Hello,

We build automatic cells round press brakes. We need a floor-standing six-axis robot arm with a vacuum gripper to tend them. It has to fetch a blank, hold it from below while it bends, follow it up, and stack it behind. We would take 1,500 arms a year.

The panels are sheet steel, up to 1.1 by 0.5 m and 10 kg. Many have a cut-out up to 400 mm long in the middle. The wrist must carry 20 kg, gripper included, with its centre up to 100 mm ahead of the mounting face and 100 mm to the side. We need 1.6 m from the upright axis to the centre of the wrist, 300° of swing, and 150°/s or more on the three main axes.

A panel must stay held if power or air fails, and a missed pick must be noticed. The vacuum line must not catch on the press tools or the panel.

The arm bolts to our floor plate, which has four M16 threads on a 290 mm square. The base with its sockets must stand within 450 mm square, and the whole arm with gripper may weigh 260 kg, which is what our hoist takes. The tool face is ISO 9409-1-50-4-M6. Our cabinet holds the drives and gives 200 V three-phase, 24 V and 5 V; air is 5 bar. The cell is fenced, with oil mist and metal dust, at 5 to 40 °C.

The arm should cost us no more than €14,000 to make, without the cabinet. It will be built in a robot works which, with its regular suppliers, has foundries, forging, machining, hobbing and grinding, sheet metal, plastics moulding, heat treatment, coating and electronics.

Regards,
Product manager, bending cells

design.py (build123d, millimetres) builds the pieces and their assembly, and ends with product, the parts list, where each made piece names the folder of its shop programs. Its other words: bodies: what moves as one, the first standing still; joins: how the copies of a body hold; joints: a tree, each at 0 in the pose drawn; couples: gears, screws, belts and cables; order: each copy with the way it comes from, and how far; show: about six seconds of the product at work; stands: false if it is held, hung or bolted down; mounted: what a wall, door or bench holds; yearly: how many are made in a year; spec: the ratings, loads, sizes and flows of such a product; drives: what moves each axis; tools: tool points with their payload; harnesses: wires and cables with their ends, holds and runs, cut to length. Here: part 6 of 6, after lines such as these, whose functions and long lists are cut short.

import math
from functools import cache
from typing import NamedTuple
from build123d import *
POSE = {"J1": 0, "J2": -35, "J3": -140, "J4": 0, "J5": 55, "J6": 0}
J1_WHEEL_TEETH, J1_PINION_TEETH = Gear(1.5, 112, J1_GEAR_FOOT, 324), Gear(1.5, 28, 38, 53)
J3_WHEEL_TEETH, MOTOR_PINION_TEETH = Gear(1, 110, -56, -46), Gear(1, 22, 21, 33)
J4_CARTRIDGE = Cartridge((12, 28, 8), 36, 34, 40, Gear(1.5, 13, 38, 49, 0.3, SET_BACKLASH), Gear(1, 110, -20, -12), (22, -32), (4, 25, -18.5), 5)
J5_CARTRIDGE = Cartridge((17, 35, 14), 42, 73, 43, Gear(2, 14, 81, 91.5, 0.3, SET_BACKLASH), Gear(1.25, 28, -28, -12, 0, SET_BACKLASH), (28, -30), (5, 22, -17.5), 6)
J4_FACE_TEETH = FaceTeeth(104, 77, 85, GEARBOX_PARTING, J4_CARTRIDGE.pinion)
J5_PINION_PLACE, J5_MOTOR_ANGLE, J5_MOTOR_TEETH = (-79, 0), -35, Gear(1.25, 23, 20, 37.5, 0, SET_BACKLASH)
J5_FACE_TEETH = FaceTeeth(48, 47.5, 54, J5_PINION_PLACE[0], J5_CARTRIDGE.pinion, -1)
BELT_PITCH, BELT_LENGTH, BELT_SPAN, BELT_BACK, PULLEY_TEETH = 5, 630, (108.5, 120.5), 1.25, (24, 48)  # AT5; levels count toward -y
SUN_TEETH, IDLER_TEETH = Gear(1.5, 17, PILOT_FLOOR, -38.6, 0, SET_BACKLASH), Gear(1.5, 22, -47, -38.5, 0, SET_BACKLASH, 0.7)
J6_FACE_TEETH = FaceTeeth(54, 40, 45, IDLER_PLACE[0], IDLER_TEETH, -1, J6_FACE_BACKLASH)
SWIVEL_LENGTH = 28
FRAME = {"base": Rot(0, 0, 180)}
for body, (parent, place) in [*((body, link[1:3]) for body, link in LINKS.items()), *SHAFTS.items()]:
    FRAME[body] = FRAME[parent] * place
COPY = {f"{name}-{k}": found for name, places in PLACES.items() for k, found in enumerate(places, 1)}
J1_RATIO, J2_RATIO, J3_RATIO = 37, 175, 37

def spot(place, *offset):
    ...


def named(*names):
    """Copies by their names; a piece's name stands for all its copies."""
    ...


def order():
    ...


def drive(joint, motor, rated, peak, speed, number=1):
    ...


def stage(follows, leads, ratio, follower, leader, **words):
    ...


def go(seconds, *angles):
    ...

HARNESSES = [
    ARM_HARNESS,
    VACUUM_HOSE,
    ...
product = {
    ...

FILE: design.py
    "couples": [
        stage("J1 input", "J1", -J1_RATIO, "J1 reducer input", "J1 reducer carrier", unit=True),
        stage("J1 rotor", "J1 input", J1_WHEEL_TEETH.teeth / J1_PINION_TEETH.teeth, "J1 pinion", "J1 centre gear"),
        stage("J2 rotor", "J2", J2_RATIO, "J2 reducer input", "J2 reducer carrier", unit=True),
        stage("J3 input", "J3", -J3_RATIO, "J3 reducer input", "J3 reducer carrier", unit=True),
        stage("J3 rotor", "J3 input", J3_WHEEL_TEETH.teeth / MOTOR_PINION_TEETH.teeth, "Motor pinion-1", "J3 centre gear"),
        stage("J4 pinion", "J4", -J4_FACE_TEETH.ratio, "Pinion shaft", "J4 face gear"),
        stage("J4 rotor", "J4 pinion", -J4_CARTRIDGE.wheel.teeth / MOTOR_PINION_TEETH.teeth, "Motor pinion-2", "J4 wheel"),
        stage("J5 pinion", "J5", J5_FACE_TEETH.ratio, "J5 pinion shaft", "J5 face gear"),
        stage("J5 rotor", "J5 pinion", -J5_CARTRIDGE.wheel.teeth / J5_MOTOR_TEETH.teeth, "J5 motor pinion", "J5 wheel"),
        stage("J6 idler", "J6", J6_FACE_TEETH.ratio, "Idler", "J6 face gear"),
        stage("J6 cross shaft", "J6 idler", -IDLER_TEETH.teeth / SUN_TEETH.teeth, "Cross shaft", "Idler"),
        stage("J6 rotor", "J6 cross shaft", -PULLEY_TEETH[1] / PULLEY_TEETH[0], "Motor pulley", "Shaft pulley", belt="J6 belt-1"),
    ],
    # Peak: what the reducer or the gear teeth bear, to which the amplifier limits the current.
    "drives": [drive("J1", "Main motor", 940, 2400, 165), drive("J2", "Main motor", 1078, 2690, 165, 2), drive("J3", "J3 motor", 380, 950, 175),
               drive("J4", "J4 motor", 56, 140, 350), drive("J5", "J5 motor", 60, 120, 340), {**drive("J6", "J6 motor", 25, 56, 520), "with": "J5"}],
    "tools": [{"on": "Tool flange-1", "at": spot(FRAME["tool"]), "payload_kg": 20}],
    "harnesses": HARNESSES,
    "order": order(),
    "show": [go(0.8, 0, -42, -143, 0, 90, 0), go(0.8, 0, -35, -140, 0, 55, 0), go(0.8, 0, -5, -165, 0, 60, 0), go(1.2, 0, -5, -140, 0, 30, 180),
             go(2, 90, 10, -20, 90, 0, 180), go(1.5, 25, 30, 3, 0, 57, 90), go(1.6, -85, 5, -30, 0, 40, 0), go(2, *POSE.values())],
    "stands": False,  # bolted to the floor inside a fenced cell, whose gate stops it
    "mounted": ["Base-1"],
    "spec": {"grams": 230000,  # 220 kg of robot, and an estimated 10 kg of gripper, valve gear and panel
             "volts": 200, "mates": [["Tool flange-1", "PCD 50"]],
             "flows": [{"of": "air", "bar": 0.8, "in": spot(COPY[fitting][1], 0, 0, 16), "out": spot(COPY["Swivel body-1"][1], 0, 0, SWIVEL_LENGTH - 2), "bore": 2} for fitting in named("Post fitting")]},
}
